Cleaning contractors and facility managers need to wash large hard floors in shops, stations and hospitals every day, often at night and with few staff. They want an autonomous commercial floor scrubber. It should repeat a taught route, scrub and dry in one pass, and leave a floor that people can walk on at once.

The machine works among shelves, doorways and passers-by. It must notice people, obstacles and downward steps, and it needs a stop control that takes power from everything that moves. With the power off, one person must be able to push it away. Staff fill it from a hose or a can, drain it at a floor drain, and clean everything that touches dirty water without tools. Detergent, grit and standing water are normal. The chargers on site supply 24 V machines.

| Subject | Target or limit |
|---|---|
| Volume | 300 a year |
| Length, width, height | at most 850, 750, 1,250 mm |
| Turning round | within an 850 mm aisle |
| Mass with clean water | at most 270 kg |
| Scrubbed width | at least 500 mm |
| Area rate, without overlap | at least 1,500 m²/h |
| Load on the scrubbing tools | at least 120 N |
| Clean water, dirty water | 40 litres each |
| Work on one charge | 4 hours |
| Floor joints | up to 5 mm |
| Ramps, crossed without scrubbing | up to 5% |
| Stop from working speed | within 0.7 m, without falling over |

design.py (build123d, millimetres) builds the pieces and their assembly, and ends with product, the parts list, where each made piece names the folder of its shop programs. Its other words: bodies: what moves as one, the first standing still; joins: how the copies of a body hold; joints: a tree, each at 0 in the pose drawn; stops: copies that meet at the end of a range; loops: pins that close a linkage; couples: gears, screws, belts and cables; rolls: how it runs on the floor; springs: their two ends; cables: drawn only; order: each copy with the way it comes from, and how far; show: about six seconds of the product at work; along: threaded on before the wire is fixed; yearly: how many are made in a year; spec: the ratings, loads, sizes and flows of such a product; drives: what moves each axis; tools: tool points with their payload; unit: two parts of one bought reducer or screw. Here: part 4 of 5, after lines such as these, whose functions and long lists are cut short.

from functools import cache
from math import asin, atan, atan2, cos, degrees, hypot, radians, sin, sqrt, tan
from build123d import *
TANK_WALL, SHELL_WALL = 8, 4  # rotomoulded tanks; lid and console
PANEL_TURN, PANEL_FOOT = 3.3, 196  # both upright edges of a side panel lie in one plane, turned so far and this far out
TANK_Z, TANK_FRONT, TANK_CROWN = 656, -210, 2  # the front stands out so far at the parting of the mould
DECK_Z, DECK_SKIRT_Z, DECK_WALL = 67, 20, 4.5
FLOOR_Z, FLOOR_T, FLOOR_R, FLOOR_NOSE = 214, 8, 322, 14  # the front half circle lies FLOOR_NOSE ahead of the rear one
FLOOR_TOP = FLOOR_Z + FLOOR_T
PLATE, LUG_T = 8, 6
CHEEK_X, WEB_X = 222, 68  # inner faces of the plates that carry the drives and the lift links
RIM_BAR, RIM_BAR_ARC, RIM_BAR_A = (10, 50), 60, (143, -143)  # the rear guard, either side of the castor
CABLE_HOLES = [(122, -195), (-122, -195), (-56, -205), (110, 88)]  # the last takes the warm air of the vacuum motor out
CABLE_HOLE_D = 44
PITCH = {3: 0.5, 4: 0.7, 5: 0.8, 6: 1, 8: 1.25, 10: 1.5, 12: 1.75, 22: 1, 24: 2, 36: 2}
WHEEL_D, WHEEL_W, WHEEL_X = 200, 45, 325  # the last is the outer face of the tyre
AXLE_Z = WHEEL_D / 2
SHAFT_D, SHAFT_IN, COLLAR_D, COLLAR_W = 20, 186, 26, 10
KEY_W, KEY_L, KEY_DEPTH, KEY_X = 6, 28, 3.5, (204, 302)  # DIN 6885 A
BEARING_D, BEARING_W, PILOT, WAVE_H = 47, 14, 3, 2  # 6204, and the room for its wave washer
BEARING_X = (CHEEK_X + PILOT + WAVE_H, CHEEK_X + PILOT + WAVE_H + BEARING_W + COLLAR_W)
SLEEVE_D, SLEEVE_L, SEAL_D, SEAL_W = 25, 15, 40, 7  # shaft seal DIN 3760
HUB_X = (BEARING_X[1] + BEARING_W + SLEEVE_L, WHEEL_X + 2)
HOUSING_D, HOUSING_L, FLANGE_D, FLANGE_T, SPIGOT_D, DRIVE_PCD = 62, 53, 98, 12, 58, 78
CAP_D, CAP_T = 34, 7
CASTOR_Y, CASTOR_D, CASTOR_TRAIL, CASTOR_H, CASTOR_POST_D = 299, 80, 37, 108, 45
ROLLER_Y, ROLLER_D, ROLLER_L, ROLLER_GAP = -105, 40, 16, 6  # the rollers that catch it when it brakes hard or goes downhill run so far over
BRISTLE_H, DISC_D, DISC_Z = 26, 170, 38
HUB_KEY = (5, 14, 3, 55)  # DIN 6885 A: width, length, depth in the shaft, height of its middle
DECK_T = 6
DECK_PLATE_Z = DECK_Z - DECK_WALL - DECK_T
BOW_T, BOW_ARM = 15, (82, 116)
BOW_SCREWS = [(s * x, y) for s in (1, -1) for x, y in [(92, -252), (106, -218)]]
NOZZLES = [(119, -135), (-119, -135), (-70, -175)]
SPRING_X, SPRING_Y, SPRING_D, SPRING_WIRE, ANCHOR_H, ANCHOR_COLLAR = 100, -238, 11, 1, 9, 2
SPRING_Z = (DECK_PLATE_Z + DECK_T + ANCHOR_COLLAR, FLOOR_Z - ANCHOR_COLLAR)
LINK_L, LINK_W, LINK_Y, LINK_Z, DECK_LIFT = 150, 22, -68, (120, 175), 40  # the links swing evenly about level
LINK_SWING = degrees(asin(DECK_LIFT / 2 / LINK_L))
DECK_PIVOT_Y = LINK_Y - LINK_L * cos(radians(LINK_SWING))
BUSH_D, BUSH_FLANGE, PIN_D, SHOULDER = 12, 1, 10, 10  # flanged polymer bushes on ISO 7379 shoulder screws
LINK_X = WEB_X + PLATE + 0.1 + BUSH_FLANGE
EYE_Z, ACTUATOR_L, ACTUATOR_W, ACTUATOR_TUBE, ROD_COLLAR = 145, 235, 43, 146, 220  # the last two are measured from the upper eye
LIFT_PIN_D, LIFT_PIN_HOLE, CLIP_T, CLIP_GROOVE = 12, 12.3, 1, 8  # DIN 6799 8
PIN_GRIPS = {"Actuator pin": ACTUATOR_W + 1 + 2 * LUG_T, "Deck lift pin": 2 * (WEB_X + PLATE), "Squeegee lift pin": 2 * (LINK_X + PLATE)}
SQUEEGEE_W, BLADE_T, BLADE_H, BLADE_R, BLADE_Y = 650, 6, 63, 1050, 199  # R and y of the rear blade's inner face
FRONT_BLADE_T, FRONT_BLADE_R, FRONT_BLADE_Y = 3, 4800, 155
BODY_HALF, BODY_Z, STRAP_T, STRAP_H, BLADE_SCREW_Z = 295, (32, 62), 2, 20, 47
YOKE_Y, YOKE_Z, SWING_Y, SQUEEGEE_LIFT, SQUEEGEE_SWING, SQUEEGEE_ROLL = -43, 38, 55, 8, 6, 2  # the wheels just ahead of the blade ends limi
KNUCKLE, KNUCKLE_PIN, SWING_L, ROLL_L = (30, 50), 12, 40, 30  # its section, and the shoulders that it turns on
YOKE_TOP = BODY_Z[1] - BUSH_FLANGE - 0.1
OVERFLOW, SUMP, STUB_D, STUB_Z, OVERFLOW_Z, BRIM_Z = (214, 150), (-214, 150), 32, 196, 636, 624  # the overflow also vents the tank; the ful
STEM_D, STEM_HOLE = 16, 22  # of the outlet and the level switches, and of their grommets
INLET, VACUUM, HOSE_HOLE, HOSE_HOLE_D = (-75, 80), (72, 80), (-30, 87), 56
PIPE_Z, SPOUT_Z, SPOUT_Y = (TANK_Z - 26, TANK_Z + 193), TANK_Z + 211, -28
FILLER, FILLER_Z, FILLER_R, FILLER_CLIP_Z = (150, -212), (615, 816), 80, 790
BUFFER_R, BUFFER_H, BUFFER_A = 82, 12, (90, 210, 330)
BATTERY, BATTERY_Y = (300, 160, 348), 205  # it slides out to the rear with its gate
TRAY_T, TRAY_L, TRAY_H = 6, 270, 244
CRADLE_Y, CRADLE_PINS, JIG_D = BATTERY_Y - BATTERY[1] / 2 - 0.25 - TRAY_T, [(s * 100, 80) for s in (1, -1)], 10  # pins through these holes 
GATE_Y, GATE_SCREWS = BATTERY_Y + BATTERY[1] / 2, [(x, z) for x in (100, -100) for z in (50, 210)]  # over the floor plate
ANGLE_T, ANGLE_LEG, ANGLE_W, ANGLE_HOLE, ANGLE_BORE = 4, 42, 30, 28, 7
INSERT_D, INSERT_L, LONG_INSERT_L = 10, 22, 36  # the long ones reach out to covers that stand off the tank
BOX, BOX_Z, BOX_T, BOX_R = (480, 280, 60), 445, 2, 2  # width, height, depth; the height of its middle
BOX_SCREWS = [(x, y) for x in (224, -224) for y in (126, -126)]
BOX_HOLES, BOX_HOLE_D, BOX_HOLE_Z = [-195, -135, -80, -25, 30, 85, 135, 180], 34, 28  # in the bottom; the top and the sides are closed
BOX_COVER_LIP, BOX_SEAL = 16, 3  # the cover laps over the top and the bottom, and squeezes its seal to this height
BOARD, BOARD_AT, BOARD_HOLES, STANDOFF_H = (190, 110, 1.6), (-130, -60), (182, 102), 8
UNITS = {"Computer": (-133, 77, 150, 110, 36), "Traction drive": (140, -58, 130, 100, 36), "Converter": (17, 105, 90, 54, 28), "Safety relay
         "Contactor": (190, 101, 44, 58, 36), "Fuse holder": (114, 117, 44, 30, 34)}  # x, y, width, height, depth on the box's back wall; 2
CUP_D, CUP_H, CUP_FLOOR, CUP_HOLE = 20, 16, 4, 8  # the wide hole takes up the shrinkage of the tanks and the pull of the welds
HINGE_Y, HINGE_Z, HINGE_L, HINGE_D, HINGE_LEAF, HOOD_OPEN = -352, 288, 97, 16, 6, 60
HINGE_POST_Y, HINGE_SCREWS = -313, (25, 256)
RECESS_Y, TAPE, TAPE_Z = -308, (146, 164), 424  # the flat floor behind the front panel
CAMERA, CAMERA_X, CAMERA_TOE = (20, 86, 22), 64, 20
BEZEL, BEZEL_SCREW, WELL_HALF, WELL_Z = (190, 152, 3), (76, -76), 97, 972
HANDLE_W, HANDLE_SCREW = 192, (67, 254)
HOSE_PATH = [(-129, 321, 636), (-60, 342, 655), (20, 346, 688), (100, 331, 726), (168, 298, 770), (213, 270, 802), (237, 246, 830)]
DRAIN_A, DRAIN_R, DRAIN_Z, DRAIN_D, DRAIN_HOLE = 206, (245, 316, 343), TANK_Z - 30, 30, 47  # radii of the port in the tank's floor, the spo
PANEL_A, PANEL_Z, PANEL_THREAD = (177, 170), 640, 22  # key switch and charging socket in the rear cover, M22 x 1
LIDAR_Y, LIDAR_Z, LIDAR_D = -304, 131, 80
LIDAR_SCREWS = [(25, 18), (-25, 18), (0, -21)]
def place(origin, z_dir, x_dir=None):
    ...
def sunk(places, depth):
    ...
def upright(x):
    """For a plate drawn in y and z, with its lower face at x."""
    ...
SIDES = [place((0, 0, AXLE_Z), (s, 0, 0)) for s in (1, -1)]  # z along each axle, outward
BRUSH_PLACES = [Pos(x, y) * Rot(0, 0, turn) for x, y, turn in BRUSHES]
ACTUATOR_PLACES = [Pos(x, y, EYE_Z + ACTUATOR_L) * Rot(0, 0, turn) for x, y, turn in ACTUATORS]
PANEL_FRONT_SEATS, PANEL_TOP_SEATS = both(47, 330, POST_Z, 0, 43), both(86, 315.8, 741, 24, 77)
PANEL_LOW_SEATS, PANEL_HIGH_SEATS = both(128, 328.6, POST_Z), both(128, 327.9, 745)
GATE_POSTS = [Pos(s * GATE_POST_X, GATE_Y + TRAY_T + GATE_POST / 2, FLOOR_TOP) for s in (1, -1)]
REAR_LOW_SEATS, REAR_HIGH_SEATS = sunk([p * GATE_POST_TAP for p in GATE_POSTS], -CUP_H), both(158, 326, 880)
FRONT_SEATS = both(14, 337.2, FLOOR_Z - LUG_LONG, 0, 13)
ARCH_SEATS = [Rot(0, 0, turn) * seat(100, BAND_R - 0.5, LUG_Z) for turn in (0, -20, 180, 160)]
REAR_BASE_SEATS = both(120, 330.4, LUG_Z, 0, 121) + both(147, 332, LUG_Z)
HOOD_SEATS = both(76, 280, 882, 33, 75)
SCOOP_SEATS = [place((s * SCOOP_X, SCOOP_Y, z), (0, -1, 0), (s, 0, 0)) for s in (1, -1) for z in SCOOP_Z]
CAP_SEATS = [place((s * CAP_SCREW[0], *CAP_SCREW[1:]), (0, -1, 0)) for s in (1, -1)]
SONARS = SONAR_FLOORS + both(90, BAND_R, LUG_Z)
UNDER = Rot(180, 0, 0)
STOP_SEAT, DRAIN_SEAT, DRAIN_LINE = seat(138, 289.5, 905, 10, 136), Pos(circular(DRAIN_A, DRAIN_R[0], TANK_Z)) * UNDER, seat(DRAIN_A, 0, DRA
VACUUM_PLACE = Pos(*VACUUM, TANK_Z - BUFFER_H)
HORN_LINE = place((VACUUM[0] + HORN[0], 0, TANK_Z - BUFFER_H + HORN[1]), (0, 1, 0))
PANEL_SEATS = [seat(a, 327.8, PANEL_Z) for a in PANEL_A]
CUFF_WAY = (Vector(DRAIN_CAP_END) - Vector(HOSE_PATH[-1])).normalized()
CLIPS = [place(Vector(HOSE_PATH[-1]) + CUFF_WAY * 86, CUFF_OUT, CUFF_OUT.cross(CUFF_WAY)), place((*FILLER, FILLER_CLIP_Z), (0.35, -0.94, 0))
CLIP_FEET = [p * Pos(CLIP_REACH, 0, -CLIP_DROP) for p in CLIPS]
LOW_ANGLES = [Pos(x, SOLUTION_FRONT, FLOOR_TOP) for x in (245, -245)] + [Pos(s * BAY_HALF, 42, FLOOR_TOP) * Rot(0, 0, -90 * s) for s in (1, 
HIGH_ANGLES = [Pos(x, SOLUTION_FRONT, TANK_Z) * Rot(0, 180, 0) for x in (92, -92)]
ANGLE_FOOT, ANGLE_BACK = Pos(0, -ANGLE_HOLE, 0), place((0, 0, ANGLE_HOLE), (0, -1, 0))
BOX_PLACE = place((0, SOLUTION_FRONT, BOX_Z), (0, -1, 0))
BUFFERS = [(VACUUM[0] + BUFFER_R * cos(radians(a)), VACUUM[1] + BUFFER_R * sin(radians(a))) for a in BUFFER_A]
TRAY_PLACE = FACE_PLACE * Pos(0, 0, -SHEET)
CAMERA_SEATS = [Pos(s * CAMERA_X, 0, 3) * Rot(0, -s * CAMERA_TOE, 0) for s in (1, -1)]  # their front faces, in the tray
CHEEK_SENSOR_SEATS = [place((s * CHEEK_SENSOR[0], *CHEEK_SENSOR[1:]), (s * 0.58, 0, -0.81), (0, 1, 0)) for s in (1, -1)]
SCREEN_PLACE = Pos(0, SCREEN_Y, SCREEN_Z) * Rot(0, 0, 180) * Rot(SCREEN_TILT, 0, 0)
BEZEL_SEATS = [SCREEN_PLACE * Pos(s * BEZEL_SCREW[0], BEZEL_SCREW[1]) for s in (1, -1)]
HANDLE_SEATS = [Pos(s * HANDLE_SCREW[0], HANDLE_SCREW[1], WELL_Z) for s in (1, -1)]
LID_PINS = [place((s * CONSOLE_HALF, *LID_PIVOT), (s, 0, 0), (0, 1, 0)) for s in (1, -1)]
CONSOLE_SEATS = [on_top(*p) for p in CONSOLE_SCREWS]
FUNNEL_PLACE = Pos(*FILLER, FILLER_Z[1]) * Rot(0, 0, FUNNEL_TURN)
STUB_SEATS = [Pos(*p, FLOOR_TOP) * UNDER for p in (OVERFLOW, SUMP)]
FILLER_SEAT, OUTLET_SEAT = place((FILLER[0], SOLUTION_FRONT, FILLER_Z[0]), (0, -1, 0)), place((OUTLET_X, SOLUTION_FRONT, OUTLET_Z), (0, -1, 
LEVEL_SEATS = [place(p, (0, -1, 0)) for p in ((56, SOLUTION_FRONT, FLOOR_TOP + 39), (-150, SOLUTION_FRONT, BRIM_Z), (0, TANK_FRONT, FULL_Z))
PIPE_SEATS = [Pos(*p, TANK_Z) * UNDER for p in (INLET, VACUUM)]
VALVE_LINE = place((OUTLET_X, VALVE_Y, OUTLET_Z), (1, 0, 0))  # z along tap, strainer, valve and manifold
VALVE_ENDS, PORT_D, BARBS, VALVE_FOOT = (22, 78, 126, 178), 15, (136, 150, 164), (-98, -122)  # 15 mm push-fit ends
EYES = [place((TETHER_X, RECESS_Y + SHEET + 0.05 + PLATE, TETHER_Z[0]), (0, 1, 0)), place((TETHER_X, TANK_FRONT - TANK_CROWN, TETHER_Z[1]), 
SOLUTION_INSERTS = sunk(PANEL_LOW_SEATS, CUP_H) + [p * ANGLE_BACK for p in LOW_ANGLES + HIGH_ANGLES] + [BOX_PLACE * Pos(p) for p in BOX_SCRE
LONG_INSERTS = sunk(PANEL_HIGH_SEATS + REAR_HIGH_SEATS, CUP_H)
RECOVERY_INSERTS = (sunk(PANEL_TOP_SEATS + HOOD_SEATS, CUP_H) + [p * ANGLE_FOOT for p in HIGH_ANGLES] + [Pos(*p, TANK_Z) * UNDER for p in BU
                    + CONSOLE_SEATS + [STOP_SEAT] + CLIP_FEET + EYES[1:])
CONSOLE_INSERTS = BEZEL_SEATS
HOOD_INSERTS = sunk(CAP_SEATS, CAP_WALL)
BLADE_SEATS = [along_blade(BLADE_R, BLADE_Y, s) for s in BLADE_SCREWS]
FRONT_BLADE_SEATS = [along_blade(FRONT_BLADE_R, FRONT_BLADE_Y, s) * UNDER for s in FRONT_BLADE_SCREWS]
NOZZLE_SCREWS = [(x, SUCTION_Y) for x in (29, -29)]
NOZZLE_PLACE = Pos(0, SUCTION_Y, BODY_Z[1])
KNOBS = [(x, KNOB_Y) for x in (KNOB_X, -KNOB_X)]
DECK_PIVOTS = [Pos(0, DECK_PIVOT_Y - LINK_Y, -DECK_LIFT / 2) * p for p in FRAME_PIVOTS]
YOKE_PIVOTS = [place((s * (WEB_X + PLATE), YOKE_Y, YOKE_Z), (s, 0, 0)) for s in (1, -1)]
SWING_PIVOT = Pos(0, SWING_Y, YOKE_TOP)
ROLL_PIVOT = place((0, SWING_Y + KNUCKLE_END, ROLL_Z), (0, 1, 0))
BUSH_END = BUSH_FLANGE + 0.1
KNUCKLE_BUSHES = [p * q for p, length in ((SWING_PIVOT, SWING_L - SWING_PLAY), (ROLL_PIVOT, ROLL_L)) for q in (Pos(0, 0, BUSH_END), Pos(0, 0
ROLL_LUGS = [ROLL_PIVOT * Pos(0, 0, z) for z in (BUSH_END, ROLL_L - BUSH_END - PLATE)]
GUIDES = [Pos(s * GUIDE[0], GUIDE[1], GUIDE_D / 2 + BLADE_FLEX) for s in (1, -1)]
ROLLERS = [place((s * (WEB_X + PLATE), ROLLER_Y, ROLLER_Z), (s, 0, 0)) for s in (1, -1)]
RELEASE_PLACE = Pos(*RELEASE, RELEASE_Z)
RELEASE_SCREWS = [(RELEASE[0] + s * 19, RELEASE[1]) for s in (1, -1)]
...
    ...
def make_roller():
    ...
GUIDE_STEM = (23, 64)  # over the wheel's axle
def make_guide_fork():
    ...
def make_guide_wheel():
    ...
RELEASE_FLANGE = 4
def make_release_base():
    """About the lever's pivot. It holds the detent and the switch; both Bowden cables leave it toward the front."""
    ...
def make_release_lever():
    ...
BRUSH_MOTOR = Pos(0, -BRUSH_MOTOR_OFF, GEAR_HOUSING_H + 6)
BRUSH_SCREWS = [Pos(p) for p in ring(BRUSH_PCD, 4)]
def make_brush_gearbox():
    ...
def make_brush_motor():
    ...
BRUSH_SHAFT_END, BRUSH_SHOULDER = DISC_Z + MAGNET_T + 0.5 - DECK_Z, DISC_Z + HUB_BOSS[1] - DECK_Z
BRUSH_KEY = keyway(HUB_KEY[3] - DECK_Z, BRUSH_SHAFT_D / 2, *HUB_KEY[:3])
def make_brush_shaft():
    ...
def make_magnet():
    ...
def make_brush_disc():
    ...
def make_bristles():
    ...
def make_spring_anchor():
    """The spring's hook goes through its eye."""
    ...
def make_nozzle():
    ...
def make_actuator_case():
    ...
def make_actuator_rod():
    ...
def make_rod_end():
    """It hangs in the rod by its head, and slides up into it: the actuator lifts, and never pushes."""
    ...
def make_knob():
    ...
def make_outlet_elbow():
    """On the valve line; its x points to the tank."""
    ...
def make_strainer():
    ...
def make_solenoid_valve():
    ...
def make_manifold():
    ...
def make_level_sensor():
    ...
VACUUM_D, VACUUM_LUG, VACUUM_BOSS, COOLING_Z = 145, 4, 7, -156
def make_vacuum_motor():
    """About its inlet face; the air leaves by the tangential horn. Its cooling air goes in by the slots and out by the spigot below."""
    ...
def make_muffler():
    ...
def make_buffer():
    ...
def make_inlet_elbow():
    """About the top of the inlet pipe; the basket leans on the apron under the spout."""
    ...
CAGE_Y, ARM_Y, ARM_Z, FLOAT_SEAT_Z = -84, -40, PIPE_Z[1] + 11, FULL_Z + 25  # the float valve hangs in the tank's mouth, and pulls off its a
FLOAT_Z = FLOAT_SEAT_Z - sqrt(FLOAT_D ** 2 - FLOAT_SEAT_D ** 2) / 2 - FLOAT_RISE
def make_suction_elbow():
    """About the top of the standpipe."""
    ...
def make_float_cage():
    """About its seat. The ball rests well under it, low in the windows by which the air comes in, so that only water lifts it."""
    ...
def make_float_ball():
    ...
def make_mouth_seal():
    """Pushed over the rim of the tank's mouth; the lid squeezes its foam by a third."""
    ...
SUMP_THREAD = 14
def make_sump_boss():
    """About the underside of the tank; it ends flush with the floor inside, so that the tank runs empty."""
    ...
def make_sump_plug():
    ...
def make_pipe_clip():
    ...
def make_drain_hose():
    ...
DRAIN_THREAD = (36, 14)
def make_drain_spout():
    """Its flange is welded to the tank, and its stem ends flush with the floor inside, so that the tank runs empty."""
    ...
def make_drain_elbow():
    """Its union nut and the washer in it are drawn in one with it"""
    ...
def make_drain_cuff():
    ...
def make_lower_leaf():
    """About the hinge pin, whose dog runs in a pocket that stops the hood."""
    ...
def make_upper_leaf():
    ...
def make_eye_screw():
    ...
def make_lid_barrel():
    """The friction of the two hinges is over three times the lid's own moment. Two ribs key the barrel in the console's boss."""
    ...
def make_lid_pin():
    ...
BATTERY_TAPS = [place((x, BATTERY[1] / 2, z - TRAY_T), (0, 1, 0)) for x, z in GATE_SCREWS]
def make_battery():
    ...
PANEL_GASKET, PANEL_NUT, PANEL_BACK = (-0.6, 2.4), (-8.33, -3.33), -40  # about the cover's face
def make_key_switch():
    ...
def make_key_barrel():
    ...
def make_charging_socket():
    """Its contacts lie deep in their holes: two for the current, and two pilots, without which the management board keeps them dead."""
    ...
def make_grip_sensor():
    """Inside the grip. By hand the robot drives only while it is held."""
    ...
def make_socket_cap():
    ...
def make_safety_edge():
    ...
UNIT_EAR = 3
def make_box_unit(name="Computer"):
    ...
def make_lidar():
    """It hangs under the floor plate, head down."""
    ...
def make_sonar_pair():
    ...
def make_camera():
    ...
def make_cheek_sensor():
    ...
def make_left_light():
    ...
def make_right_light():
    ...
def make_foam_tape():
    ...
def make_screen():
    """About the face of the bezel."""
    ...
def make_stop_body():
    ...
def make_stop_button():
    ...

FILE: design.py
# ---------------------------------------------------------------- Fasteners: standard, diameter, length, and the seat of each
CUPS = PANEL_FRONT_SEATS + PANEL_TOP_SEATS + PANEL_LOW_SEATS + PANEL_HIGH_SEATS + REAR_LOW_SEATS + REAR_HIGH_SEATS + FRONT_SEATS + ARCH_SEATS + REAR_BASE_SEATS + HOOD_SEATS
ANGLES = LOW_ANGLES + HIGH_ANGLES
INSERTS = SOLUTION_INSERTS + RECOVERY_INSERTS + CONSOLE_INSERTS + HOOD_INSERTS
CAGE_PLACE, FLOAT_PLACE = (Pos(VACUUM[0], CAGE_Y, z) for z in (FLOAT_SEAT_Z, FLOAT_Z))
COVER_PLACE = BOX_PLACE * Pos(0, 0, BOX[2] + BOX_SEAL + BOX_T) * UNDER
PILLARS, SUMP_END = [BOX_PLACE * Pos(*p, BOX_T) for p in BOX_SCREWS], Pos(*SUMP, STUB_Z) * UNDER
UNIT_PLACES = {name: BOX_PLACE * Pos(x, y, STANDOFF_H) for name, (x, y, *size) in UNITS.items()}
BOARD_PLACE = BOX_PLACE * Pos(*BOARD_AT, STANDOFF_H)
BATTERY_PLACE = Pos(0, BATTERY_Y, FLOOR_TOP + TRAY_T)
CASTOR_PLACE, LIDAR_PLACE = Pos(0, CASTOR_Y, CASTOR_H), Pos(0, LIDAR_Y, FLOOR_Z)
ANCHORS = [Pos(s * SPRING_X, SPRING_Y, z) * turn for z, turn in ((LUG_FOOT, HERE), (FLOOR_Z, UNDER)) for s in (1, -1)]
LINKS = [upright(x) * Pos(LINK_Y, z) * Rot(0, 0, LINK_SWING) for x in (LINK_X, -LINK_X - PLATE) for z in LINK_Z]
BRACKET_SEATS = [HINGE_PLACE * Pos(*p, BRACKET_Z) * UNDER for p in HINGE_BRACKET_SCREWS]
CLIP_PLACES = [p * Pos(0, 0, s * (PIN_GRIPS[name] / 2 + PIN_PLAY + CLIP_T / 2) - CLIP_T / 2) * Rot(0, 0, -90) for name, places in PIN_PLACES.items() for p in places for s in (1, -1)]
ON_PLASTIC = {"Cap screw": CAP_SEATS, "Cover screw": sunk(CUPS, CUP_H - CUP_FLOOR), "Scoop screw": sunk(SCOOP_SEATS, -SCOOP_FLOOR), "Bezel screw": sunk(BEZEL_SEATS, -BEZEL[2]),
              "Console screw": sunk(CONSOLE_SEATS, -SHELL_WALL), "Handle screw": sunk(HANDLE_SEATS, -HANDLE_FOOT)}  # these lie on washers
WASHERS, WASHER_T = [(name, k, p) for name, seats in ON_PLASTIC.items() if name != "Console screw" for k, p in enumerate(seats, 1)], 1.6
WIDE_WASHERS = [p * UNDER for p in sunk(HANDLE_SEATS, SHELL_WALL)] + ON_PLASTIC["Console screw"]
SCREWS = {
    "Drive screw": ("ISO4762", 8, 35, [p * q for p in axle(CHEEK_X + PLATE + FLANGE_T) for q in DRIVE_SCREWS]),
    "Wheel screw": ("ISO7380", 8, 25, axle(HUB_X[1] + CAP_T)),
    "Lidar screw": ("ISO7380", 5, 16, [LIDAR_PLACE * Pos(*p, FLOOR_T) for p in LIDAR_SCREWS]),
    "Gearmotor screw": ("ISO7380", 6, 20, [p * q * UNDER for p in on_brushes(DECK_PLATE_Z) for q in BRUSH_SCREWS]),
    "Magnet screw": ("ISO10642", 5, 20, [p * UNDER for p in on_brushes(DISC_Z + 0.1)]),
    "Bow screw": ("ISO7380", 6, 25, [Pos(*p, DECK_Z) for p in BOW_SCREWS]),
    "Release screw": ("ISO7380", 6, 10, [Pos(*p, FLOOR_Z - RELEASE_FLANGE) * UNDER for p in RELEASE_SCREWS]),
    "Rear blade screw": ("ISO7380", 5, 16, sunk(BLADE_SEATS, -BLADE_T - STRAP_T)),
    "Front blade screw": ("ISO7380", 5, 12, sunk(FRONT_BLADE_SEATS, -FRONT_BLADE_T - STRAP_T)),
    "Nozzle screw": ("ISO7380", 5, 16, [Pos(*p, BODY_Z[1] + NOZZLE_FLANGE[2]) for p in NOZZLE_SCREWS]),
    "Angle screw": ("ISO7380", 6, 12, sunk([p * q for p in ANGLES for q in (ANGLE_BACK, ANGLE_FOOT)], -ANGLE_T)),
    "Valve screw": ("ISO7380", 6, 12, [Pos(*VALVE_FOOT, FLOOR_TOP + 4)]),
    "Vacuum screw": ("ISO7380", 6, 10, [Pos(*p, TANK_Z - BUFFER_H - VACUUM_LUG) * UNDER for p in BUFFERS]),
    "Clip screw": ("ISO7380", 6, 12, sunk(CLIP_FEET, -2)),
    "Battery screw": ("ISO7380", 8, 16, [BATTERY_PLACE * p for p in sunk(BATTERY_TAPS, -TRAY_T)]),
    "Gate screw": ("ISO4762", 8, 25, [p * UNDER for p in sunk(GATE_POSTS, FLOOR_T)]),
    "Board screw": ("ISO7380", 3, 8, [BOX_PLACE * Pos(*p, STANDOFF_H + BOARD[2]) for p in STANDOFFS[:4]]),
    "Unit screw": ("ISO4762", 3, 8, [BOX_PLACE * Pos(*p, STANDOFF_H + UNIT_EAR) for p in STANDOFFS[4:]]),
    "Box cover screw": ("ISO7380", 6, 10, sunk(PILLARS, -PILLAR_L - BOX_T)),
    "Hinge screw": ("ISO7380", 6, 12, [place((x, HINGE_POST_Y - HINGE_LEAF, HINGE_SCREWS[1]), (0, -1, 0)) for x, y, d in HINGE_POST_TAPS]),
    "Bracket screw": ("ISO7380", 5, 12, sunk(BRACKET_SEATS, -HINGE_LEAF)),
    "Camera screw": ("ISO7380", 3, 8, [TRAY_PLACE * p for p in sunk(CAMERA_SCREWS, -3)]),
    **{name: ("ISO7380", 6, {"Console screw": 16, "Handle screw": 20}.get(name, 12), sunk(seats, -WASHER_T)) for name, seats in ON_PLASTIC.items()}}


def screws(name):
    kind, d, length, places = SCREWS[name]
    return [p * make_screw(kind, d, length) for p in places]


if __name__ == "__main__":
    cheek, web, lug, panel_post, actuator_post, hanger = make_drive_cheek(), make_link_web(), make_cover_lug(), make_panel_post(), make_actuator_post(), make_guard_hanger()
    gearbox, output, stator, rotor = make_gearbox(), make_gearbox_output(), make_traction_stator(), make_traction_rotor()
    brake, encoder, housing, shaft = make_traction_brake(), make_traction_encoder(), make_bearing_housing(), make_axle_shaft()
    inner_ring, outer_ring, seal, sleeve = make_ring(28.6, SHAFT_D, BEARING_W), make_ring(BEARING_D, 29.2, BEARING_W), make_shaft_seal(), make_seal_sleeve()
    key, rim, tyre, hub_cap = make_key(), make_rim(), make_tyre(), make_hub_cap()
    deck_lug, link, bush, shoulder_screw, anchor, spring = make_deck_lug(), make_lift_link(), make_bush(), make_shoulder_screw(), make_spring_anchor(), make_deck_spring()
    brush_gearbox, brush_motor, brush_shaft, hub, hub_key = make_brush_gearbox(), make_brush_motor(), make_brush_shaft(), make_brush_hub(), make_key(*HUB_KEY[:2])
    magnet, brush_disc, keeper, bristles, nozzle = make_magnet(), make_brush_disc(), make_ring(34, 12, 2), make_bristles(), make_nozzle()
    actuator, actuator_rod, actuator_pin, clip, yoke_side, knob = make_actuator_case(), make_actuator_rod(), make_actuator_pin(), make_clip(), make_yoke_side(), make_knob()
    angle, insert, grommet, pipe, buffer, level_sensor = make_tank_angle(), make_insert(), make_grommet(), make_tank_pipe(), make_buffer(), make_level_sensor()
    floor_grommet, box_grommet = make_grommet(CABLE_HOLE_D, CABLE_HOLE_D - 3.6, FLOOR_T, GRIP), make_grommet(BOX_HOLE_D, BOX_HOLE_D - 3.6, BOX_T)
    rear_guard, gate_post, nut, lid_barrel, eye = make_rear_guard(), make_gate_post(), make_nut(), make_lid_barrel(), make_eye_screw()
    board_rest = make_board_rest()
    pipe_clip, standoff, pillar, heat_insert, long_insert = make_pipe_clip(), make_ring(STANDOFF_D, 3, STANDOFF_H), make_box_pillar(), make_heat_insert(), make_insert(LONG_INSERT_L)

    arch, cup, scoop, sonar, camera, cheek_sensor, lid_pin = make_arch_cover(), make_screw_cup(), make_screw_scoop(), make_sonar_pair(), make_camera(), make_cheek_sensor(), make_lid_pin()
    washer, wide_washer, small_grommet = make_ring(12, 6.4, WASHER_T), make_ring(18, 6.4, WASHER_T), make_grommet(STEM_HOLE, STEM_D)
    panel_gasket, panel_nut = (lathe_piece(tube(28, PANEL_THREAD, *ends)) for ends in (PANEL_GASKET, PANEL_NUT))
    cross_rib = make_cross_rib()
    hanging_lug, wave_washer, roller, roller_screw, rod_end = make_hanging_lug(), make_wave_washer(), make_roller(), make_shoulder_screw(KNUCKLE_PIN, ROLLER_L), make_rod_end()
    knuckle_bush, roll_lug, guide_fork, guide_wheel, guide_nut = make_bush(KNUCKLE_PIN), make_roll_lug(), make_guide_fork(), make_guide_wheel(), make_guide_nut()
    assembly = Compound(children=[
        Pos(0, 0, FLOOR_Z) * make_floor_plate(),  # Floor plate-1
        *[p * Pos(0, AXLE_Z) * cheek for p in CHEEKS],  # Drive cheek
        *[p * cross_rib for p in CROSS_RIBS],  # Cross rib
        *[p * Pos(LINK_Y, FLOOR_Z) * web for p in WEBS],  # Link web
        *[p * lug for p in sunk(STANDING_LUGS, LUG_T)],  # Cover lug
        *[p * hanging_lug for p in sunk(HANGING_LUGS, LUG_T)],  # Hanging lug
        *[p * panel_post for p in sunk(POSTS, LUG_T)],  # Panel post
        *[p * actuator_post for p in ACTUATOR_POSTS],  # Actuator post
        HINGE_POST_PLACE * make_hinge_post(),  # Hinge post-1
        *[p * hanger for p in HANGERS],  # Guard hanger
        GUARD_PLACE * make_guard_ring(),  # Guard ring-1
        GUARD_PLACE * make_safety_edge(),  # Safety edge-1
        *[Pos(0, 0, FLOOR_Z - RIM_BAR[1]) * Rot(0, 0, a) * rear_guard for a in RIM_BAR_A],  # Rear guard
        Pos(0, CRADLE_Y, FLOOR_TOP) * Rot(0, 0, 180) * make_battery_cradle(),  # Battery cradle-1
        CASTOR_PLACE * make_castor_post(),  # Castor post-1
        *[Pos(*p, FLOOR_TOP) * floor_grommet for p in CABLE_HOLES],  # Floor grommet
        Pos(*HOSE_HOLE, FLOOR_TOP) * make_grommet(HOSE_HOLE_D, HOSE_HOLE_D - 3.6, FLOOR_T, GRIP),  # Hose grommet-1
        LIDAR_PLACE * make_lidar(),  # Lidar-1
        *screws("Lidar screw"),  # Lidar screw
        *[p * gearbox for p in axle(CHEEK_X)],  # Gearbox
        *[p * output for p in axle(CHEEK_X)],  # Gearbox output
        *[p * stator for p in axle(CHEEK_X)],  # Traction stator
        *[p * rotor for p in axle(CHEEK_X)],  # Traction rotor
        *[p * brake for p in axle(CHEEK_X)],  # Traction brake
        *[p * encoder for p in axle(CHEEK_X)],  # Traction encoder
        *[p * housing for p in axle(CHEEK_X)],  # Bearing housing
        *[p * shaft for p in axle(SHAFT_IN)],  # Axle shaft
        *[p * inner_ring for x in BEARING_X for p in axle(x)],  # Inner ring
        *[p * outer_ring for x in BEARING_X for p in axle(x)],  # Outer ring
        *[p * wave_washer for p in axle(CHEEK_X + PILOT)],  # Wave washer
        *[p * seal for p in axle(CHEEK_X + HOUSING_L - SEAL_W)],  # Shaft seal
        *[p * sleeve for p in axle(HUB_X[0] - SLEEVE_L)],  # Seal sleeve
        *[p * keyway(x, SHAFT_D / 2, KEY_W, KEY_L, KEY_DEPTH)[0] * key for x in KEY_X for p in SIDES],  # Axle key
        *[p * rim for p in axle(HUB_X[0])],  # Rim
        *[p * tyre for p in axle(WHEEL_X - WHEEL_W)],  # Tyre
        *[p * hub_cap for p in axle(HUB_X[1])],  # Hub cap
        *screws("Drive screw"),  # Drive screw
        *screws("Wheel screw"),  # Wheel screw
        CASTOR_PLACE * make_castor_head(),  # Castor head-1
        CASTOR_PLACE * make_castor_fork(),  # Castor fork-1
        CASTOR_PLACE * CASTOR_AXLE * make_castor_wheels(),  # Castor wheels-1
        *[p * roller for p in ROLLERS],  # Roller
        *[p * roller_screw for p in ROLLERS],  # Roller screw
        RELEASE_PLACE * make_release_base(),  # Release base-1
        RELEASE_PLACE * make_release_lever(),  # Release lever-1
        *screws("Release screw"),  # Release screw
        Pos(0, 0, DECK_PLATE_Z) * make_deck_plate(),  # Deck plate-1
        *[p * Pos(DECK_PIVOT_Y, LUG_FOOT) * deck_lug for p in WEBS],  # Deck lug
        Pos() * make_deck_housing(),  # Deck housing-1
        Pos(0, 0, DECK_PLATE_Z - BOW_T) * make_bow(),  # Bow-1
        *screws("Bow screw"),  # Bow screw
        *[p * brush_gearbox for p in on_brushes(DECK_Z)],  # Brush gearbox
        *[p * BRUSH_MOTOR * brush_motor for p in on_brushes(DECK_Z)],  # Brush motor
        *[p * brush_shaft for p in on_brushes(DECK_Z)],  # Brush shaft
        *screws("Gearmotor screw"),  # Gearmotor screw
        *[p * BRUSH_KEY[0] * hub_key for p in on_brushes(DECK_Z)],  # Hub key
        *[p * Rot(0, 0, 90) * hub for p in on_brushes(DISC_Z)],  # Brush hub
        *[p * magnet for p in on_brushes(DISC_Z)],  # Magnet
        *screws("Magnet screw"),  # Magnet screw
        *[p * brush_disc for p in BRUSH_PLACES],  # Brush disc
        *[p * keeper for p in on_brushes(DISC_Z - 2)],  # Brush keeper
        *[p * bristles for p in BRUSH_PLACES],  # Bristles
        *[Pos(*p, LUG_FOOT) * nozzle for p in NOZZLES],  # Water nozzle
        *[p * anchor for p in ANCHORS],  # Spring anchor
        *[Pos(s * SPRING_X, SPRING_Y, SPRING_Z[0]) * spring for s in (1, -1)],  # Deck spring
        *[p * link for p in LINKS],  # Lift link
        *[p * bush for p in sunk(PIVOTS, -BUSH_END)],  # Bush
        *[p * shoulder_screw for p in PIVOTS],  # Shoulder screw
        *[p * actuator for p in ACTUATOR_PLACES],  # Actuator case
        *[p * actuator_rod for p in ACTUATOR_PLACES],  # Actuator rod
        *[p * rod_end for p in ACTUATOR_PLACES],  # Rod end
        ACTUATOR_PLACES[1] * Pos(0, 0, -ROD_COLLAR) * make_squeegee_spring(),  # Squeegee spring-1
        *[p * actuator_pin for p in PIN_PLACES["Actuator pin"]],  # Actuator pin
        PIN_PLACES["Deck lift pin"][0] * make_deck_lift_pin(),  # Deck lift pin-1
        PIN_PLACES["Squeegee lift pin"][0] * make_squeegee_lift_pin(),  # Squeegee lift pin-1
        *[p * clip for p in CLIP_PLACES],  # Pin clip
        *[upright(x) * Pos(YOKE_Y, YOKE_Z) * yoke_side for x in (LINK_X, -LINK_X - PLATE)],  # Yoke side
        Pos(0, SWING_Y, YOKE_TOP - PLATE) * make_yoke_base(),  # Yoke base-1
        Pos(0, SWING_Y, BODY_Z[1]) * make_knuckle(),  # Knuckle-1
        *[p * knuckle_bush for p in KNUCKLE_BUSHES],  # Knuckle bush
        SWING_PIVOT * make_shoulder_screw(KNUCKLE_PIN, SWING_L),  # Swing screw-1
        ROLL_PIVOT * make_shoulder_screw(KNUCKLE_PIN, ROLL_L),  # Roll screw-1
        *[p * roll_lug for p in ROLL_LUGS],  # Roll lug
        *[p * guide_fork for p in GUIDES],  # Guide fork
        *[p * ACROSS * guide_wheel for p in GUIDES],  # Guide wheel
        *[Pos(p.position.X, p.position.Y, z) * guide_nut for z in (BODY_Z[1] - GUIDE_NUT, BODY_Z[1] + PLATE) for p in GUIDES],  # Guide nut
        Pos(0, SWING_Y, BODY_Z[1]) * make_swing_bar(),  # Swing bar-1
        BODY_HOME.inverse() * make_squeegee_body(),  # Squeegee body-1
        Pos(0, BLADE_Y) * make_rear_blade(),  # Rear blade-1
        Pos(0, BLADE_Y) * make_rear_strap(),  # Rear strap-1
        Pos(0, FRONT_BLADE_Y) * make_front_blade(),  # Front blade-1
        Pos(0, FRONT_BLADE_Y) * make_front_strap(),  # Front strap-1
        NOZZLE_PLACE * make_suction_nozzle(),  # Suction nozzle-1
        *screws("Rear blade screw"),  # Rear blade screw
        *screws("Front blade screw"),  # Front blade screw
        *screws("Nozzle screw"),  # Nozzle screw
        *[Pos(*p, BODY_Z[1] + PLATE) * knob for p in KNOBS],  # Squeegee knob
        Pos() * make_solution_tank(),  # Solution tank-1
        Pos() * make_recovery_tank(),  # Recovery tank-1
        *[p * insert for p in INSERTS],  # Insert
        *[p * long_insert for p in LONG_INSERTS],  # Long insert
        Pos(*OVERFLOW, STUB_Z) * make_overflow_pipe(),  # Overflow pipe-1
        STUB_SEATS[1] * make_sump_boss(),  # Sump boss-1
        SUMP_END * make_sump_plug(),  # Sump plug-1
        *[p * angle for p in ANGLES],  # Tank angle
        *screws("Angle screw"),  # Angle screw
        *[p * grommet for p in [FILLER_SEAT] + PIPE_SEATS],  # Tank grommet
        *[p * small_grommet for p in [OUTLET_SEAT] + LEVEL_SEATS],  # Small grommet
        *[p * level_sensor for p in LEVEL_SEATS],  # Level sensor
        VALVE_LINE * make_outlet_elbow(),  # Outlet elbow-1
        VALVE_LINE * make_strainer(),  # Strainer-1
        VALVE_LINE * make_solenoid_valve(),  # Solenoid valve-1
        VALVE_LINE * make_manifold(),  # Manifold-1
        *screws("Valve screw"),  # Valve screw
        Pos(*FILLER, FILLER_Z[0]) * make_filler_pipe(),  # Filler pipe-1
        FUNNEL_PLACE * make_filler_funnel(),  # Filler funnel-1
        *[p * pipe_clip for p in CLIPS],  # Pipe clip
        *screws("Clip screw"),  # Clip screw
        *[Pos(*p, PIPE_Z[0]) * pipe for p in (INLET, VACUUM)],  # Tank pipe
        Pos(*INLET, PIPE_Z[1]) * make_inlet_elbow(),  # Inlet elbow-1
        Pos(INLET[0], SPOUT_Y, SPOUT_Z) * make_debris_basket(),  # Debris basket-1
        Pos(*VACUUM, PIPE_Z[1]) * make_suction_elbow(),  # Suction elbow-1
        CAGE_PLACE * make_float_cage(),  # Float cage-1
        FLOAT_PLACE * make_float_ball(),  # Float ball-1
        MOUTH_PLACE * make_mouth_seal(),  # Mouth seal-1
        *[Pos(*p, TANK_Z) * buffer for p in BUFFERS],  # Buffer
        VACUUM_PLACE * Pos(0, 0, VACUUM_BOSS) * make_ring(100, 64, 7),  # Vacuum seal-1
        VACUUM_PLACE * make_vacuum_motor(),  # Vacuum motor-1
        *screws("Vacuum screw"),  # Vacuum screw
        HORN_LINE * make_muffler(),  # Muffler-1
        Pos() * make_drain_spout(),  # Drain spout-1
        Pos() * make_drain_elbow(),  # Drain elbow-1
        Pos() * make_drain_hose(),  # Drain hose-1
        place(HOSE_PATH[-1], CUFF_WAY) * make_drain_cuff(),  # Drain cuff-1
        BATTERY_PLACE * make_battery(),  # Battery-1
        place((0, GATE_Y, FLOOR_TOP), (0, 1, 0)) * make_battery_gate(),  # Battery gate-1
        *[p * gate_post for p in GATE_POSTS],  # Gate post
        *screws("Battery screw"),  # Battery screw
        *screws("Gate screw"),  # Gate screw
        BOX_PLACE * make_electronics_box(),  # Electronics box-1
        *[BOX_PLACE * Pos(p) * standoff for p in STANDOFFS],  # Standoff
        *[BOX_PLACE * Pos(p) * board_rest for p in BOARD_RESTS],  # Board rest
        *[p * pillar for p in PILLARS],  # Box pillar
        BOX_PLACE * Pos(0, 0, BOX[2]) * make_box_seal(),  # Box seal-1
        *[BOX_PLACE * p * box_grommet for p in BOX_PORTS],  # Box grommet
        BOARD_PLACE * make_function_board(),  # Function board-1
        UNIT_PLACES["Computer"] * make_box_unit("Computer"),  # Computer-1
        UNIT_PLACES["Traction drive"] * make_box_unit("Traction drive"),  # Traction drive-1
        UNIT_PLACES["Converter"] * make_box_unit("Converter"),  # Converter-1
        UNIT_PLACES["Safety relay"] * make_box_unit("Safety relay"),  # Safety relay-1
        UNIT_PLACES["Contactor"] * make_box_unit("Contactor"),  # Contactor-1
        UNIT_PLACES["Fuse holder"] * make_box_unit("Fuse holder"),  # Fuse holder-1
        COVER_PLACE * make_box_cover(),  # Box cover-1
        *screws("Board screw"),  # Board screw
        *screws("Unit screw"),  # Unit screw
        *screws("Box cover screw"),  # Box cover screw
        Pos() * make_hood(),  # Hood-1
        Pos() * make_front_panel(),  # Front panel-1
        place((0, RECESS_Y, TAPE_Z), (0, -1, 0)) * make_foam_tape(),  # Foam tape-1
        TRAY_PLACE * make_camera_tray(),  # Camera tray-1
        *[TRAY_PLACE * p * camera for p in CAMERA_SEATS],  # Camera
        *screws("Camera screw"),  # Camera screw
        Pos() * make_left_cheek_cap(),  # Left cheek cap-1
        Pos() * make_right_cheek_cap(),  # Right cheek cap-1
        *[p * cheek_sensor for p in CHEEK_SENSOR_SEATS],  # Drop sensor
        *screws("Cap screw"),  # Cap screw
        Pos() * make_left_light(),  # Left light strip-1
        Pos() * make_right_light(),  # Right light strip-1
        HINGE_PLACE * make_hinge_bracket(),  # Hinge bracket-1
        *[p * heat_insert for p in BRACKET_SEATS],  # Bracket insert
        HINGE_PLACE * make_lower_leaf(),  # Lower leaf-1
        HINGE_PLACE * make_upper_leaf(),  # Upper leaf-1
        sunk(EYES, PLATE)[0] * make_tether_plate(),  # Tether plate-1
        *[p * eye for p in EYES],  # Eye screw
        *screws("Bracket screw"),  # Bracket screw
        *screws("Hinge screw"),  # Hinge screw
        Pos() * make_front_base(),  # Front base-1
        *[Rot(0, 0, turn) * arch for turn in (0, 180)],  # Arch cover
        Pos() * make_rear_base(),  # Rear base-1
        Rot(0, 0, PANEL_TURN) * make_left_panel(),  # Left panel-1
        Rot(0, 0, -PANEL_TURN) * make_right_panel(),  # Right panel-1
        Pos() * make_rear_cover(),  # Rear cover-1
        PANEL_SEATS[0] * make_key_switch(),  # Key switch-1
        PANEL_SEATS[0] * make_key_barrel(),  # Key barrel-1
        PANEL_SEATS[1] * make_charging_socket(),  # Charging socket-1
        PANEL_SEATS[1] * make_socket_cap(),  # Socket cap-1
        *[p * panel_gasket for p in PANEL_SEATS],  # Panel gasket
        *[p * panel_nut for p in PANEL_SEATS],  # Panel nut
        *[p * cup for p in CUPS],  # Screw cup
        *[p * scoop for p in SCOOP_SEATS],  # Screw scoop
        *[p * sonar for p in SONARS],  # Sonar pair
        *[p * washer for name, k, p in WASHERS],  # Washer
        *screws("Cover screw"),  # Cover screw
        *screws("Scoop screw"),  # Scoop screw
        Pos() * make_console(),  # Console-1
        *screws("Console screw"),  # Console screw
        SCREEN_PLACE * make_screen_bezel(),  # Screen bezel-1
        SCREEN_PLACE * Pos(0, 0, BEZEL[2]) * make_screen(),  # Touch screen-1
        *screws("Bezel screw"),  # Bezel screw
        Pos(0, HANDLE_SCREW[1], WELL_Z) * make_handle(),  # Handle-1
        GRIP_PLACE * make_grip_sensor(),  # Grip sensor-1
        *screws("Handle screw"),  # Handle screw
        *[p * wide_washer for p in WIDE_WASHERS],  # Wide washer
        *[p * UNDER * nut for p in sunk(HANDLE_SEATS, SHELL_WALL + WASHER_T)],  # Handle nut
        Pos() * make_lid(),  # Lid-1
        *[p * lid_pin for p in LID_PINS],  # Lid pin
        *[p * lid_barrel for p in LID_PINS],  # Lid barrel
        STOP_SEAT * make_stop_body(),  # Stop switch-1
        STOP_SEAT * make_stop_button(),  # Stop button-1
    ])


# ---------------------------------------------------------------- Product
def xyz(v):
    return [round(c, 4) + 0.0 for c in Vector(v)]


def way(p):
    return xyz(Plane(p).z_dir)


def named(name, *numbers):
    return [f"{name}-{k}" for k in numbers]


def every(name, places):
    return named(name, *range(1, (places if isinstance(places, int) else len(places)) + 1))


def those(name, places, chosen):
    """The copies of name that stand at the chosen ones of its places."""
    return [f"{name}-{k}" for k, p in enumerate(places, 1) if any(p is q for q in chosen)]


def thread(p, d, depth, male=False):
    return {"male": male, "d": d, "pitch": PITCH[d], "from": xyz(p.position), "to": xyz((p * Pos(0, 0, -depth)).position)}


def shoulder(d, length, grams):
    m, threaded, *head = SHOULDER_SCREWS[d]
    return bought(f"shoulder screw ISO 7379 {d} x {length}, M{m}, A2, with locking patch", BRIGHT, STAINLESS, grams, threads=[thread(HERE, m, threaded, True)])


def made(folder, material, finish):
    return {"folder": folder, "material": material, "finish": finish}


def bought(name, finish, material, grams, **more):
    return {"bought": name, "finish": finish, "material": material, "grams": grams, **more}


STEEL, STAINLESS, ALUMINIUM = "mild steel S235", "stainless steel 304", "aluminium 6061-T6"
LIGHT_GREY, MID_GREY, BASE_GREY, DARK_GREY, BLACK, COAT, BRIGHT = "#8e8e90 plastic", "#707072 plastic", "#5c5e62 plastic", "#48484a plastic", "black plastic", "black paint", "stainless steel"
GEARMOTOR = "planetary gearbox motor 24 V 200 W 30:1, hollow shaft, with encoder and spring brake with hand release"
BRUSH_DRIVE, BRUSH, WHEEL = "geared motor 24 V 120 W 250 rpm", "disc brush 190, polypropylene", "wheel 200 x 45, solid rubber, keyed bore 20"
ACTUATOR = "linear actuator 24 V 500 N, 55 stroke, self-locking worm, with settable limit switches and a rod end with up to 30 of free travel"
CASTOR, GUIDE_CASTOR, BRAKE_LEVER = "twin-wheel castor 80, stem M12, 120 kg", "fixed castor 32, stem M8 x 40", "hand lever for two Bowden cables, with detent and switch"
DRAIN = "corrugated drain hose 32 with union elbow, pinch cuff and cap"
HINGE, LID_HINGE, STOP = "hatch hinge 97 with stop", "torque hinge 26 with keyed barrel and hexagon head, 9 N m, with stop", "emergency stop switch 24 V, two contacts, twist release"
KEY_SWITCH, PANEL_MALE = "key switch 24 V, M22, two positions with detent", thread(Pos(0, 0, PANEL_GASKET[1]), PANEL_THREAD, PANEL_GASKET[1] + 14, True)
A2 = {"finish": BRIGHT, "material": STAINLESS}

PIECES = {
    **{name: made(name.lower().replace(" ", "_"), material, finish) for material, finish, names in [
        (STEEL, COAT, ["Floor plate", "Drive cheek", "Cross rib", "Link web", "Cover lug", "Hanging lug", "Panel post", "Actuator post", "Hinge post", "Guard hanger", "Guard ring", "Rear guard", "Castor post", "Battery cradle",
                       "Deck plate", "Deck lug", "Lift link", "Yoke side", "Yoke base", "Knuckle", "Roll lug", "Swing bar", "Tank angle", "Battery gate", "Gate post", "Tether plate"]),
        ("steel C45", "zinc steel", ["Bearing housing"]), ("steel C45", "blackened steel", ["Axle shaft"]),
        ("stainless steel 303", BRIGHT, ["Seal sleeve", "Hub cap", "Actuator pin", "Deck lift pin", "Squeegee lift pin"]),
        (STAINLESS, BRIGHT, ["Rear strap", "Front strap", "Deck spring", "Squeegee spring", "Filler pipe"]),
        (ALUMINIUM, "aluminium", ["Brush hub", "Squeegee body"]),
        ("aluminium 5052-H32", "aluminium", ["Electronics box", "Box cover"]), ("FR4", "green plastic", ["Function board"]),
        ("rubber NR", "#b89b6e rubber", ["Rear blade", "Front blade"]), ("PVC", "grey plastic", ["Tank pipe"]), ("HDPE", BLACK, ["Overflow pipe"]),
        ("HDPE", LIGHT_GREY, ["Recovery tank"]), ("HDPE", DARK_GREY, ["Solution tank", "Lid", "Console"]), ("HDPE", "#e6cf1e plastic", ["Bow"]),
        ("ABS", LIGHT_GREY, ["Hood", "Left cheek cap", "Right cheek cap"]), ("ABS", MID_GREY, ["Left panel", "Right panel", "Rear cover"]),
        ("ABS", BASE_GREY, ["Front base", "Arch cover", "Rear base", "Deck housing", "Screw scoop"]),
        ("ABS", "#3f3f41 plastic", ["Front panel", "Camera tray", "Screen bezel", "Handle"]), ("ABS", BLACK, ["Screw cup", "Hinge bracket", "Suction nozzle"]),
        ("ABS", "#e6cf1e plastic", ["Debris basket", "Filler funnel"])] for name in names},
    **{name: {"bought": f"{kind} M{d}x{length} A2" + ("" if name in ON_PLASTIC else " with locking patch"), **A2} for name, (kind, d, length, places) in SCREWS.items()},
    "Inner ring": {"bought": "BEARING 6204"}, "Outer ring": {"bought": "BEARING 6204"},  # 6204 2RS; balls and seals are left out
    "Pin clip": {"bought": "DIN6799 8", **A2}, "Washer": {"bought": "ISO7089 M6", **A2}, "Handle nut": {"bought": "ISO7040 M6", **A2}, "Wide washer": bought("large washer ISO 7093 M6", BRIGHT, STAINLESS, 3),
    "Standoff": {"bought": "STANDOFF M3x8"}, "Board rest": bought("self-adhesive nylon post, 6 high", "white plastic", "PA6", 0.3), "Bracket insert": {"bought": "INSERT M5x9"},
    "Gearbox": bought(GEARMOTOR, "#55595e paint", "cast iron", 2600, threads=[thread(p, 8, 20) for p in DRIVE_SCREWS]),
    "Gearbox output": bought(GEARMOTOR, "steel", "steel C45", 800), "Traction stator": bought(GEARMOTOR, COAT, STEEL, 2500), "Traction rotor": bought(GEARMOTOR, "steel", STEEL, 1100),
    "Traction brake": bought(GEARMOTOR, "zinc steel", STEEL, 900), "Traction encoder": bought(GEARMOTOR, BLACK, "ABS", 60),
    "Shaft seal": bought("shaft seal DIN 3760 25 x 40 x 7", "black rubber", "rubber NBR", 10),
    "Axle key": bought("parallel key DIN 6885 A 6 x 6 x 28", "steel", "steel C45", 8), "Hub key": bought("parallel key DIN 6885 A 5 x 5 x 14", "steel", "steel C45", 3),
    "Rim": bought(WHEEL, "#77787a paint", "cast iron", 1950), "Tyre": bought(WHEEL, "black rubber", "rubber", 900),
    "Castor head": bought(CASTOR, "zinc steel", STEEL, 160, threads=[thread(Pos(0, 0, CASTOR_STEM), 12, CASTOR_STEM, True)]),
    "Castor fork": bought(CASTOR, COAT, STEEL, 320), "Castor wheels": bought(CASTOR, BLACK, "PA6", 260),
    "Brush gearbox": bought(BRUSH_DRIVE, "#7d848c paint", "aluminium A380", 1400, threads=[thread(p * UNDER, 6, 14) for p in BRUSH_SCREWS]),
    "Brush motor": bought(BRUSH_DRIVE, COAT, STEEL, 1700),
    "Brush shaft": bought(BRUSH_DRIVE, "steel", "steel C45", 110, threads=[thread(Pos(0, 0, BRUSH_SHAFT_END) * UNDER, 5, 16)]),
    "Magnet": bought("pot magnet 32 x 7, countersunk, 250 N", "nickel", STEEL, 38),
    "Brush disc": bought(BRUSH, "#a9b0b5 plastic", "PP", 240), "Brush keeper": bought(BRUSH, "zinc steel", STEEL, 13), "Bristles": bought(BRUSH, "#1466b8 plastic", "PP", 90),
    "Water nozzle": bought("hose barb M8 for 6 mm hose", "brass", "brass C360", 14, threads=[thread(HERE, 8, DECK_T + 2, True)]),
    "Spring anchor": bought("spring anchor M6 with an eye, for an 11 mm extension spring", BRIGHT, STAINLESS, 5, threads=[thread(HERE, 6, DECK_T, True)]),
    "Bush": bought("flanged polymer bush 10 x 12 x 9", "#d8cfa8 plastic", "acetal (POM)", 1),
    "Knuckle bush": bought("flanged polymer bush 12 x 14 x 9", "#d8cfa8 plastic", "acetal (POM)", 1),
    "Shoulder screw": shoulder(PIN_D, SHOULDER, 21), "Roller screw": shoulder(KNUCKLE_PIN, ROLLER_L, 40), "Swing screw": shoulder(KNUCKLE_PIN, SWING_L, 62), "Roll screw": shoulder(KNUCKLE_PIN, ROLL_L, 53),
    "Roller": bought("polyamide roller 40 x 16, bore 12, 200 kg", BLACK, "PA6", 20), "Guide nut": {"bought": "ISO4032 M8", **A2},
    "Guide fork": bought(GUIDE_CASTOR, BRIGHT, STAINLESS, 42, threads=[thread(Pos(0, 0, GUIDE_STEM[1]), 8, GUIDE_STEM[1] - GUIDE_STEM[0], True)]), "Guide wheel": bought(GUIDE_CASTOR, "grey plastic", "PA6", 12),
    "Release base": bought(BRAKE_LEVER, COAT, "zinc", 260), "Release lever": bought(BRAKE_LEVER, "#c0281e paint", STEEL, 130),
    "Wave washer": bought("wave spring washer for a 47 mm bearing bore, 3.5 free height, 200 N", "blackened steel", "spring steel", 2, flexible=True),
    "Actuator case": bought(ACTUATOR, "#55595e paint", "aluminium A380", 1000), "Actuator rod": bought(ACTUATOR, BRIGHT, STAINLESS, 180), "Rod end": bought(ACTUATOR, BRIGHT, STAINLESS, 110),
    "Squeegee knob": bought("star knob 36 with M8 x 22 stud", BLACK, "PA6", 30, threads=[thread(HERE, 8, PLATE + 14, True)]),
    "Insert": bought("closed-end knurled heat-set insert M6 x 22", "brass", "brass C360", 11, threads=[thread(HERE, 6, INSERT_THREAD)]),
    "Long insert": bought("closed-end knurled heat-set insert M6 x 36", "brass", "brass C360", 21, threads=[thread(HERE, 6, INSERT_THREAD)]),
    "Sump boss": bought("weld-in polyethylene boss M24 x 2", BLACK, "HDPE", 15, threads=[thread(Pos(0, 0, FLOOR_TOP - STUB_Z), 24, SUMP_THREAD)]),
    "Sump plug": bought("wing plug M24 x 2 with O-ring", "#1466b8 plastic", "PP", 13, threads=[thread(HERE, 24, SUMP_THREAD - 2, True)]),
    "Box pillar": bought("hexagon spacer M6, male and female, 13 x 61", "aluminium", ALUMINIUM, 24, threads=[thread(HERE, 6, 12, True), thread(Pos(0, 0, PILLAR_L), 6, 12)]),
    "Box seal": bought("edge seal with foam bulb, for 2 mm sheet", "black rubber", "foam", 30), "Socket cap": bought("push-in rubber cap 18", "black rubber", "rubber EPDM", 4),
    "Grip sensor": bought("two-channel capacitive hold-to-run sensor 24 V, self-adhesive", BLACK, "PC", 5),
    "Safety edge": bought("pressure-sensitive safety strip 20 x 3, self-adhesive, with end resistor", "black rubber", "rubber EPDM", 45),
    "Tank grommet": bought("tank grommet for 40 mm pipe", "black rubber", "rubber EPDM", 10),
    "Small grommet": bought("tank grommet for a 16 mm stem", "black rubber", "rubber EPDM", 4), "Floor grommet": bought("cable grommet 44 x 8", "black rubber", "rubber EPDM", 5),
    "Hose grommet": bought("cable grommet 56 x 8", "black rubber", "rubber EPDM", 7), "Box grommet": bought("sealing cable grommet 34 x 2", "black rubber", "rubber EPDM", 3), "Level sensor": bought("optical level switch 24 V, 16 mm", "white plastic", "PP", 20),
    "Outlet elbow": bought("tank elbow, 15 mm push-fit", "white plastic", "acetal (POM)", 25), "Strainer": bought("tap with clear-bowl strainer, 15 mm push-fit", "white plastic", "acetal (POM)", 70),
    "Solenoid valve": bought("direct-acting solenoid valve 24 V 8 W, 15 mm push-fit", BLACK, "PA6", 210), "Manifold": bought("three-way manifold, 15 mm stem to 6 mm hose", "white plastic", "acetal (POM)", 35),
    "Suction elbow": bought("long elbow for 40 mm pipe", "grey plastic", "PVC", 80), "Pipe clip": bought("one-hole pipe clip 40", BLACK, "PA6", 6, flexible=True),
    "Inlet elbow": bought("elbow with spout for 40 mm pipe", "grey plastic", "PVC", 110), "Float cage": bought("ball float valve for 40 mm pipe", BLACK, "PP", 120),
    "Float ball": bought("ball float valve for 40 mm pipe", "white plastic", "PP", 40), "Mouth seal": bought("edge seal with foam bulb", "black rubber", "foam", 38),
    "Buffer": bought("rubber buffer 18 x 12, M6", "black rubber", "rubber NR", 12, threads=[thread(Pos(0, 0, 10), 6, 10, True), thread(Pos(0, 0, -BUFFER_H) * UNDER, 6, 8)]),
    "Vacuum seal": bought("foam ring 100 x 64 x 7", "black rubber", "foam", 10), "Vacuum motor": bought("bypass vacuum motor 24 V 300 W, 10 kPa, with ducted cooling air", "zinc steel", STEEL, 2800),
    "Muffler": bought("foam-lined exhaust silencer for a 40 mm outlet", BLACK, "PP", 110),
    "Drain spout": bought("weld-on polyethylene tank bend 40, M36 x 2", "grey plastic", "HDPE", 85, threads=[thread(DRAIN_LINE * Pos(0, 0, DRAIN_R[1]), *DRAIN_THREAD, True)]),
    "Drain elbow": bought(DRAIN, BLACK, "PP", 45, threads=[thread(DRAIN_LINE * Pos(0, 0, DRAIN_R[1]), *DRAIN_THREAD)]),
    "Drain hose": bought(DRAIN, "#3a3a3c plastic", "TPE", 110), "Drain cuff": bought(DRAIN, "#1e1e1f plastic", "TPE", 150),
    "Battery": bought("lithium iron phosphate battery 24 V 150 Ah in a sealed steel case, with CAN management board, thermistor, fuse and shrouded plugs", COAT, STEEL, 37000, threads=[thread(p, 8, 14) for p in BATTERY_TAPS]),
    "Key switch": bought(KEY_SWITCH, BRIGHT, "zinc", 55, threads=[PANEL_MALE]), "Key barrel": bought(KEY_SWITCH, BRIGHT, "brass C360", 18),
    "Charging socket": bought("keyed touch-proof panel socket 24 V 30 A with two pilot contacts, M22", BLACK, "PA6", 35, threads=[PANEL_MALE]), "Panel gasket": bought("rubber washer 28 x 22 x 3", "black rubber", "rubber EPDM", 1),
    "Panel nut": bought("ring nut M22 x 1", BLACK, "PA6", 2, threads=[thread(Pos(0, 0, PANEL_NUT[1]), PANEL_THREAD, PANEL_NUT[1] - PANEL_NUT[0])]),
    "Eye screw": bought("eye screw M6 x 8", BRIGHT, STAINLESS, 9, threads=[thread(HERE, 6, PLATE - 0.5, True)]),
    "Computer": bought("fanless navigation computer 12 V 30 W with inertial sensor and modem", COAT, ALUMINIUM, 1400),
    "Traction drive": bought("two-channel motor drive 24 V 2 x 30 A, CAN, with brake outputs", "aluminium", ALUMINIUM, 800),
    "Converter": bought("DC/DC converter 24 V to 12 V 100 W", "aluminium", ALUMINIUM, 280), "Safety relay": bought("safety controller 24 V, 12 inputs", "#e6cf1e plastic", "PC", 240),
    "Contactor": bought("contactor 24 V 100 A", BLACK, "PA6", 330), "Fuse holder": bought("fuse block with a 60 A and a 7.5 A fuse", BLACK, "PA6", 50),
    "Lidar": bought("safety lidar 12 V 5 W, 270 degrees, Ethernet", BLACK, "PC", 420, threads=[thread(Pos(p), 5, 12) for p in LIDAR_SCREWS]),
    "Sonar pair": bought("ultrasonic sensor pair 12 V", "#2a2a2c plastic", "ABS", 22),
    "Camera": bought("depth camera 5 V, USB", "#2a2a2c plastic", ALUMINIUM, 72, threads=[thread(Pos(0, s * 22.5, -CAMERA[2]) * UNDER, 3, 6) for s in (1, -1)]),
    "Drop sensor": bought("infrared drop sensor 24 V, with safety output", "#6a1414 plastic", "PC", 12),
    "Left light strip": bought("LED light strip 24 V 3 W, self-adhesive, left", "white plastic", "PVC", 12), "Right light strip": bought("LED light strip 24 V 3 W, self-adhesive, right", "white plastic", "PVC", 12),
    "Foam tape": bought("double-sided acrylic foam tape 1 mm", "grey plastic", "foam", 15),
    "Lower leaf": bought(HINGE, COAT, "zinc", 200), "Upper leaf": bought(HINGE, COAT, "zinc", 230),
    "Touch screen": bought("touch screen 7 inch 12 V 5 W", "#15171a plastic", "glass", 420),
    "Lid pin": bought(LID_HINGE, BRIGHT, STAINLESS, 75), "Lid barrel": bought(LID_HINGE, BLACK, "zinc", 100),
    "Stop switch": bought(STOP, "#c9c9c9 plastic", "PA6", 30, threads=[thread(HERE, 6, 10, True)]), "Stop button": bought(STOP, "#c0281e plastic", "PA6", 15)}
PIECES["Floor plate"]["threads"] = [thread(Pos(x, y, FLOOR_T), d, FLOOR_T) for x, y, d in FLOOR_TAPS]


def heads(name):
    return every(name, SCREWS[name][3])


def cups(*seats):
    return those("Screw cup", CUPS, [p for group in seats for p in group])


def inserts(places):
    return those("Insert", INSERTS, places)


def washers(name, numbers):
    return [f"Washer-{n}" for n, (screw, k, p) in enumerate(WASHERS, 1) if screw == name and k in numbers]


def pivot_parts(name, places):
    return those(name, PIVOTS, places)


HOOD_NUMBERS = (len(CUPS) - 1, len(CUPS))
HOOD_SCREWS = named("Cover screw", *HOOD_NUMBERS)
HOOD_PARTS = (named("Hood", 1) + [f"{name}-1" for name in ("Front panel", "Foam tape", "Camera tray", "Left cheek cap", "Right cheek cap", "Left light strip", "Right light strip", "Hinge bracket", "Upper leaf", "Tether plate", "Eye screw")]
              + every("Camera", 2) + heads("Camera screw") + every("Drop sensor", 2) + heads("Cap screw") + washers("Cap screw", (1, 2)) + every("Bracket insert", 2) + heads("Bracket screw") + cups(HOOD_SEATS) + inserts(HOOD_INSERTS))
HANDS, THREE = {1: "left", 2: "right"}, {1: "left brush", 2: "right brush", 3: "middle brush"}
LINK_NAMES = {1: "deck link", 2: "left upper link", 3: "right lower link", 4: "right upper link"}
LIFTS = {1: "deck", 2: "squeegee"}
BODIES = {
    "frame": ["Floor plate-1"],
    **{f"{hand} wheel": [f"{name}-{k}" for name in ("Gearbox output", "Axle shaft", "Seal sleeve", "Rim", "Tyre", "Hub cap", "Wheel screw")] + named("Inner ring", k, k + 2) + named("Axle key", k, k + 2)
       for k, hand in HANDS.items()},
    **{f"{hand} rotor": named("Traction rotor", k) for k, hand in HANDS.items()},
    "castor fork": ["Castor fork-1"], "castor wheels": ["Castor wheels-1"],
    **{name: named("Lift link", k) + named("Bush", k, k + 4) for k, name in LINK_NAMES.items()},
    "deck": (["Deck plate-1", "Deck housing-1", "Bow-1", "Deck lift pin-1", "Pin clip-5", "Pin clip-6"] + every("Deck lug", 2) + heads("Bow screw") + every("Brush gearbox", 3) + every("Brush motor", 3)
             + heads("Gearmotor screw") + every("Water nozzle", 3) + named("Spring anchor", 1, 2) + pivot_parts("Shoulder screw", DECK_PIVOTS)),
    **{brush: [f"{name}-{k}" for name in ("Brush shaft", "Hub key", "Brush hub", "Magnet", "Magnet screw", "Brush disc", "Brush keeper", "Bristles")] for k, brush in THREE.items()},
    **{f"{lift} {name}": named(piece, k) for k, lift in LIFTS.items() for name, piece in (("actuator", "Actuator case"), ("rod", "Actuator rod"), ("rod end", "Rod end"))},
    **{f"{hand} {name}": named(piece, k) for k, hand in HANDS.items() for name, piece in (("roller", "Roller"), ("guide wheel", "Guide wheel"))}, "brake release": ["Release lever-1"],
    "yoke": every("Yoke side", 2) + ["Yoke base-1", "Swing screw-1", "Squeegee lift pin-1", "Pin clip-7", "Pin clip-8"] + pivot_parts("Bush", YOKE_PIVOTS),
    "knuckle": ["Knuckle-1", "Roll screw-1"] + named("Knuckle bush", 1, 2),
    "squeegee": ([f"{name}-1" for name in ("Swing bar", "Squeegee body", "Rear blade", "Rear strap", "Front blade", "Front strap", "Suction nozzle")] + heads("Rear blade screw")
                 + heads("Front blade screw") + heads("Nozzle screw") + every("Squeegee knob", 2) + every("Roll lug", 2) + named("Knuckle bush", 3, 4) + every("Guide fork", 2) + every("Guide nut", 4)),
    "lid": ["Lid-1"] + every("Lid pin", 2), "hood": HOOD_PARTS, "stop button": ["Stop button-1"], "key": ["Key barrel-1"], "float": ["Float ball-1"],
    **{f"{hand} hood screw": [HOOD_SCREWS[k - 1]] + washers("Cover screw", HOOD_NUMBERS[k - 1:k]) for k, hand in HANDS.items()}}


def joined(how, host, copies):
    return [[copy, host, how] for copy in copies]


def paired(how, one, other, count):
    return [[f"{one}-{k}", f"{other}-{k}", how] for k in range(1, count + 1)]


LEFT_SEATS, RIGHT_SEATS = ([pair[k] for pair in PANEL_PAIRS] for k in (0, 1))
COVER_CUPS = {"Front base-1": FRONT_SEATS, "Arch cover-1": ARCH_SEATS[:2], "Arch cover-2": ARCH_SEATS[2:], "Rear base-1": REAR_BASE_SEATS,
              "Left panel-1": LEFT_SEATS, "Right panel-1": RIGHT_SEATS, "Rear cover-1": REAR_LOW_SEATS + REAR_HIGH_SEATS, "Hood-1": HOOD_SEATS}
COVER_SONARS = {"Front base-1": (1, 2, 3), "Arch cover-1": (4,), "Arch cover-2": (5,)}
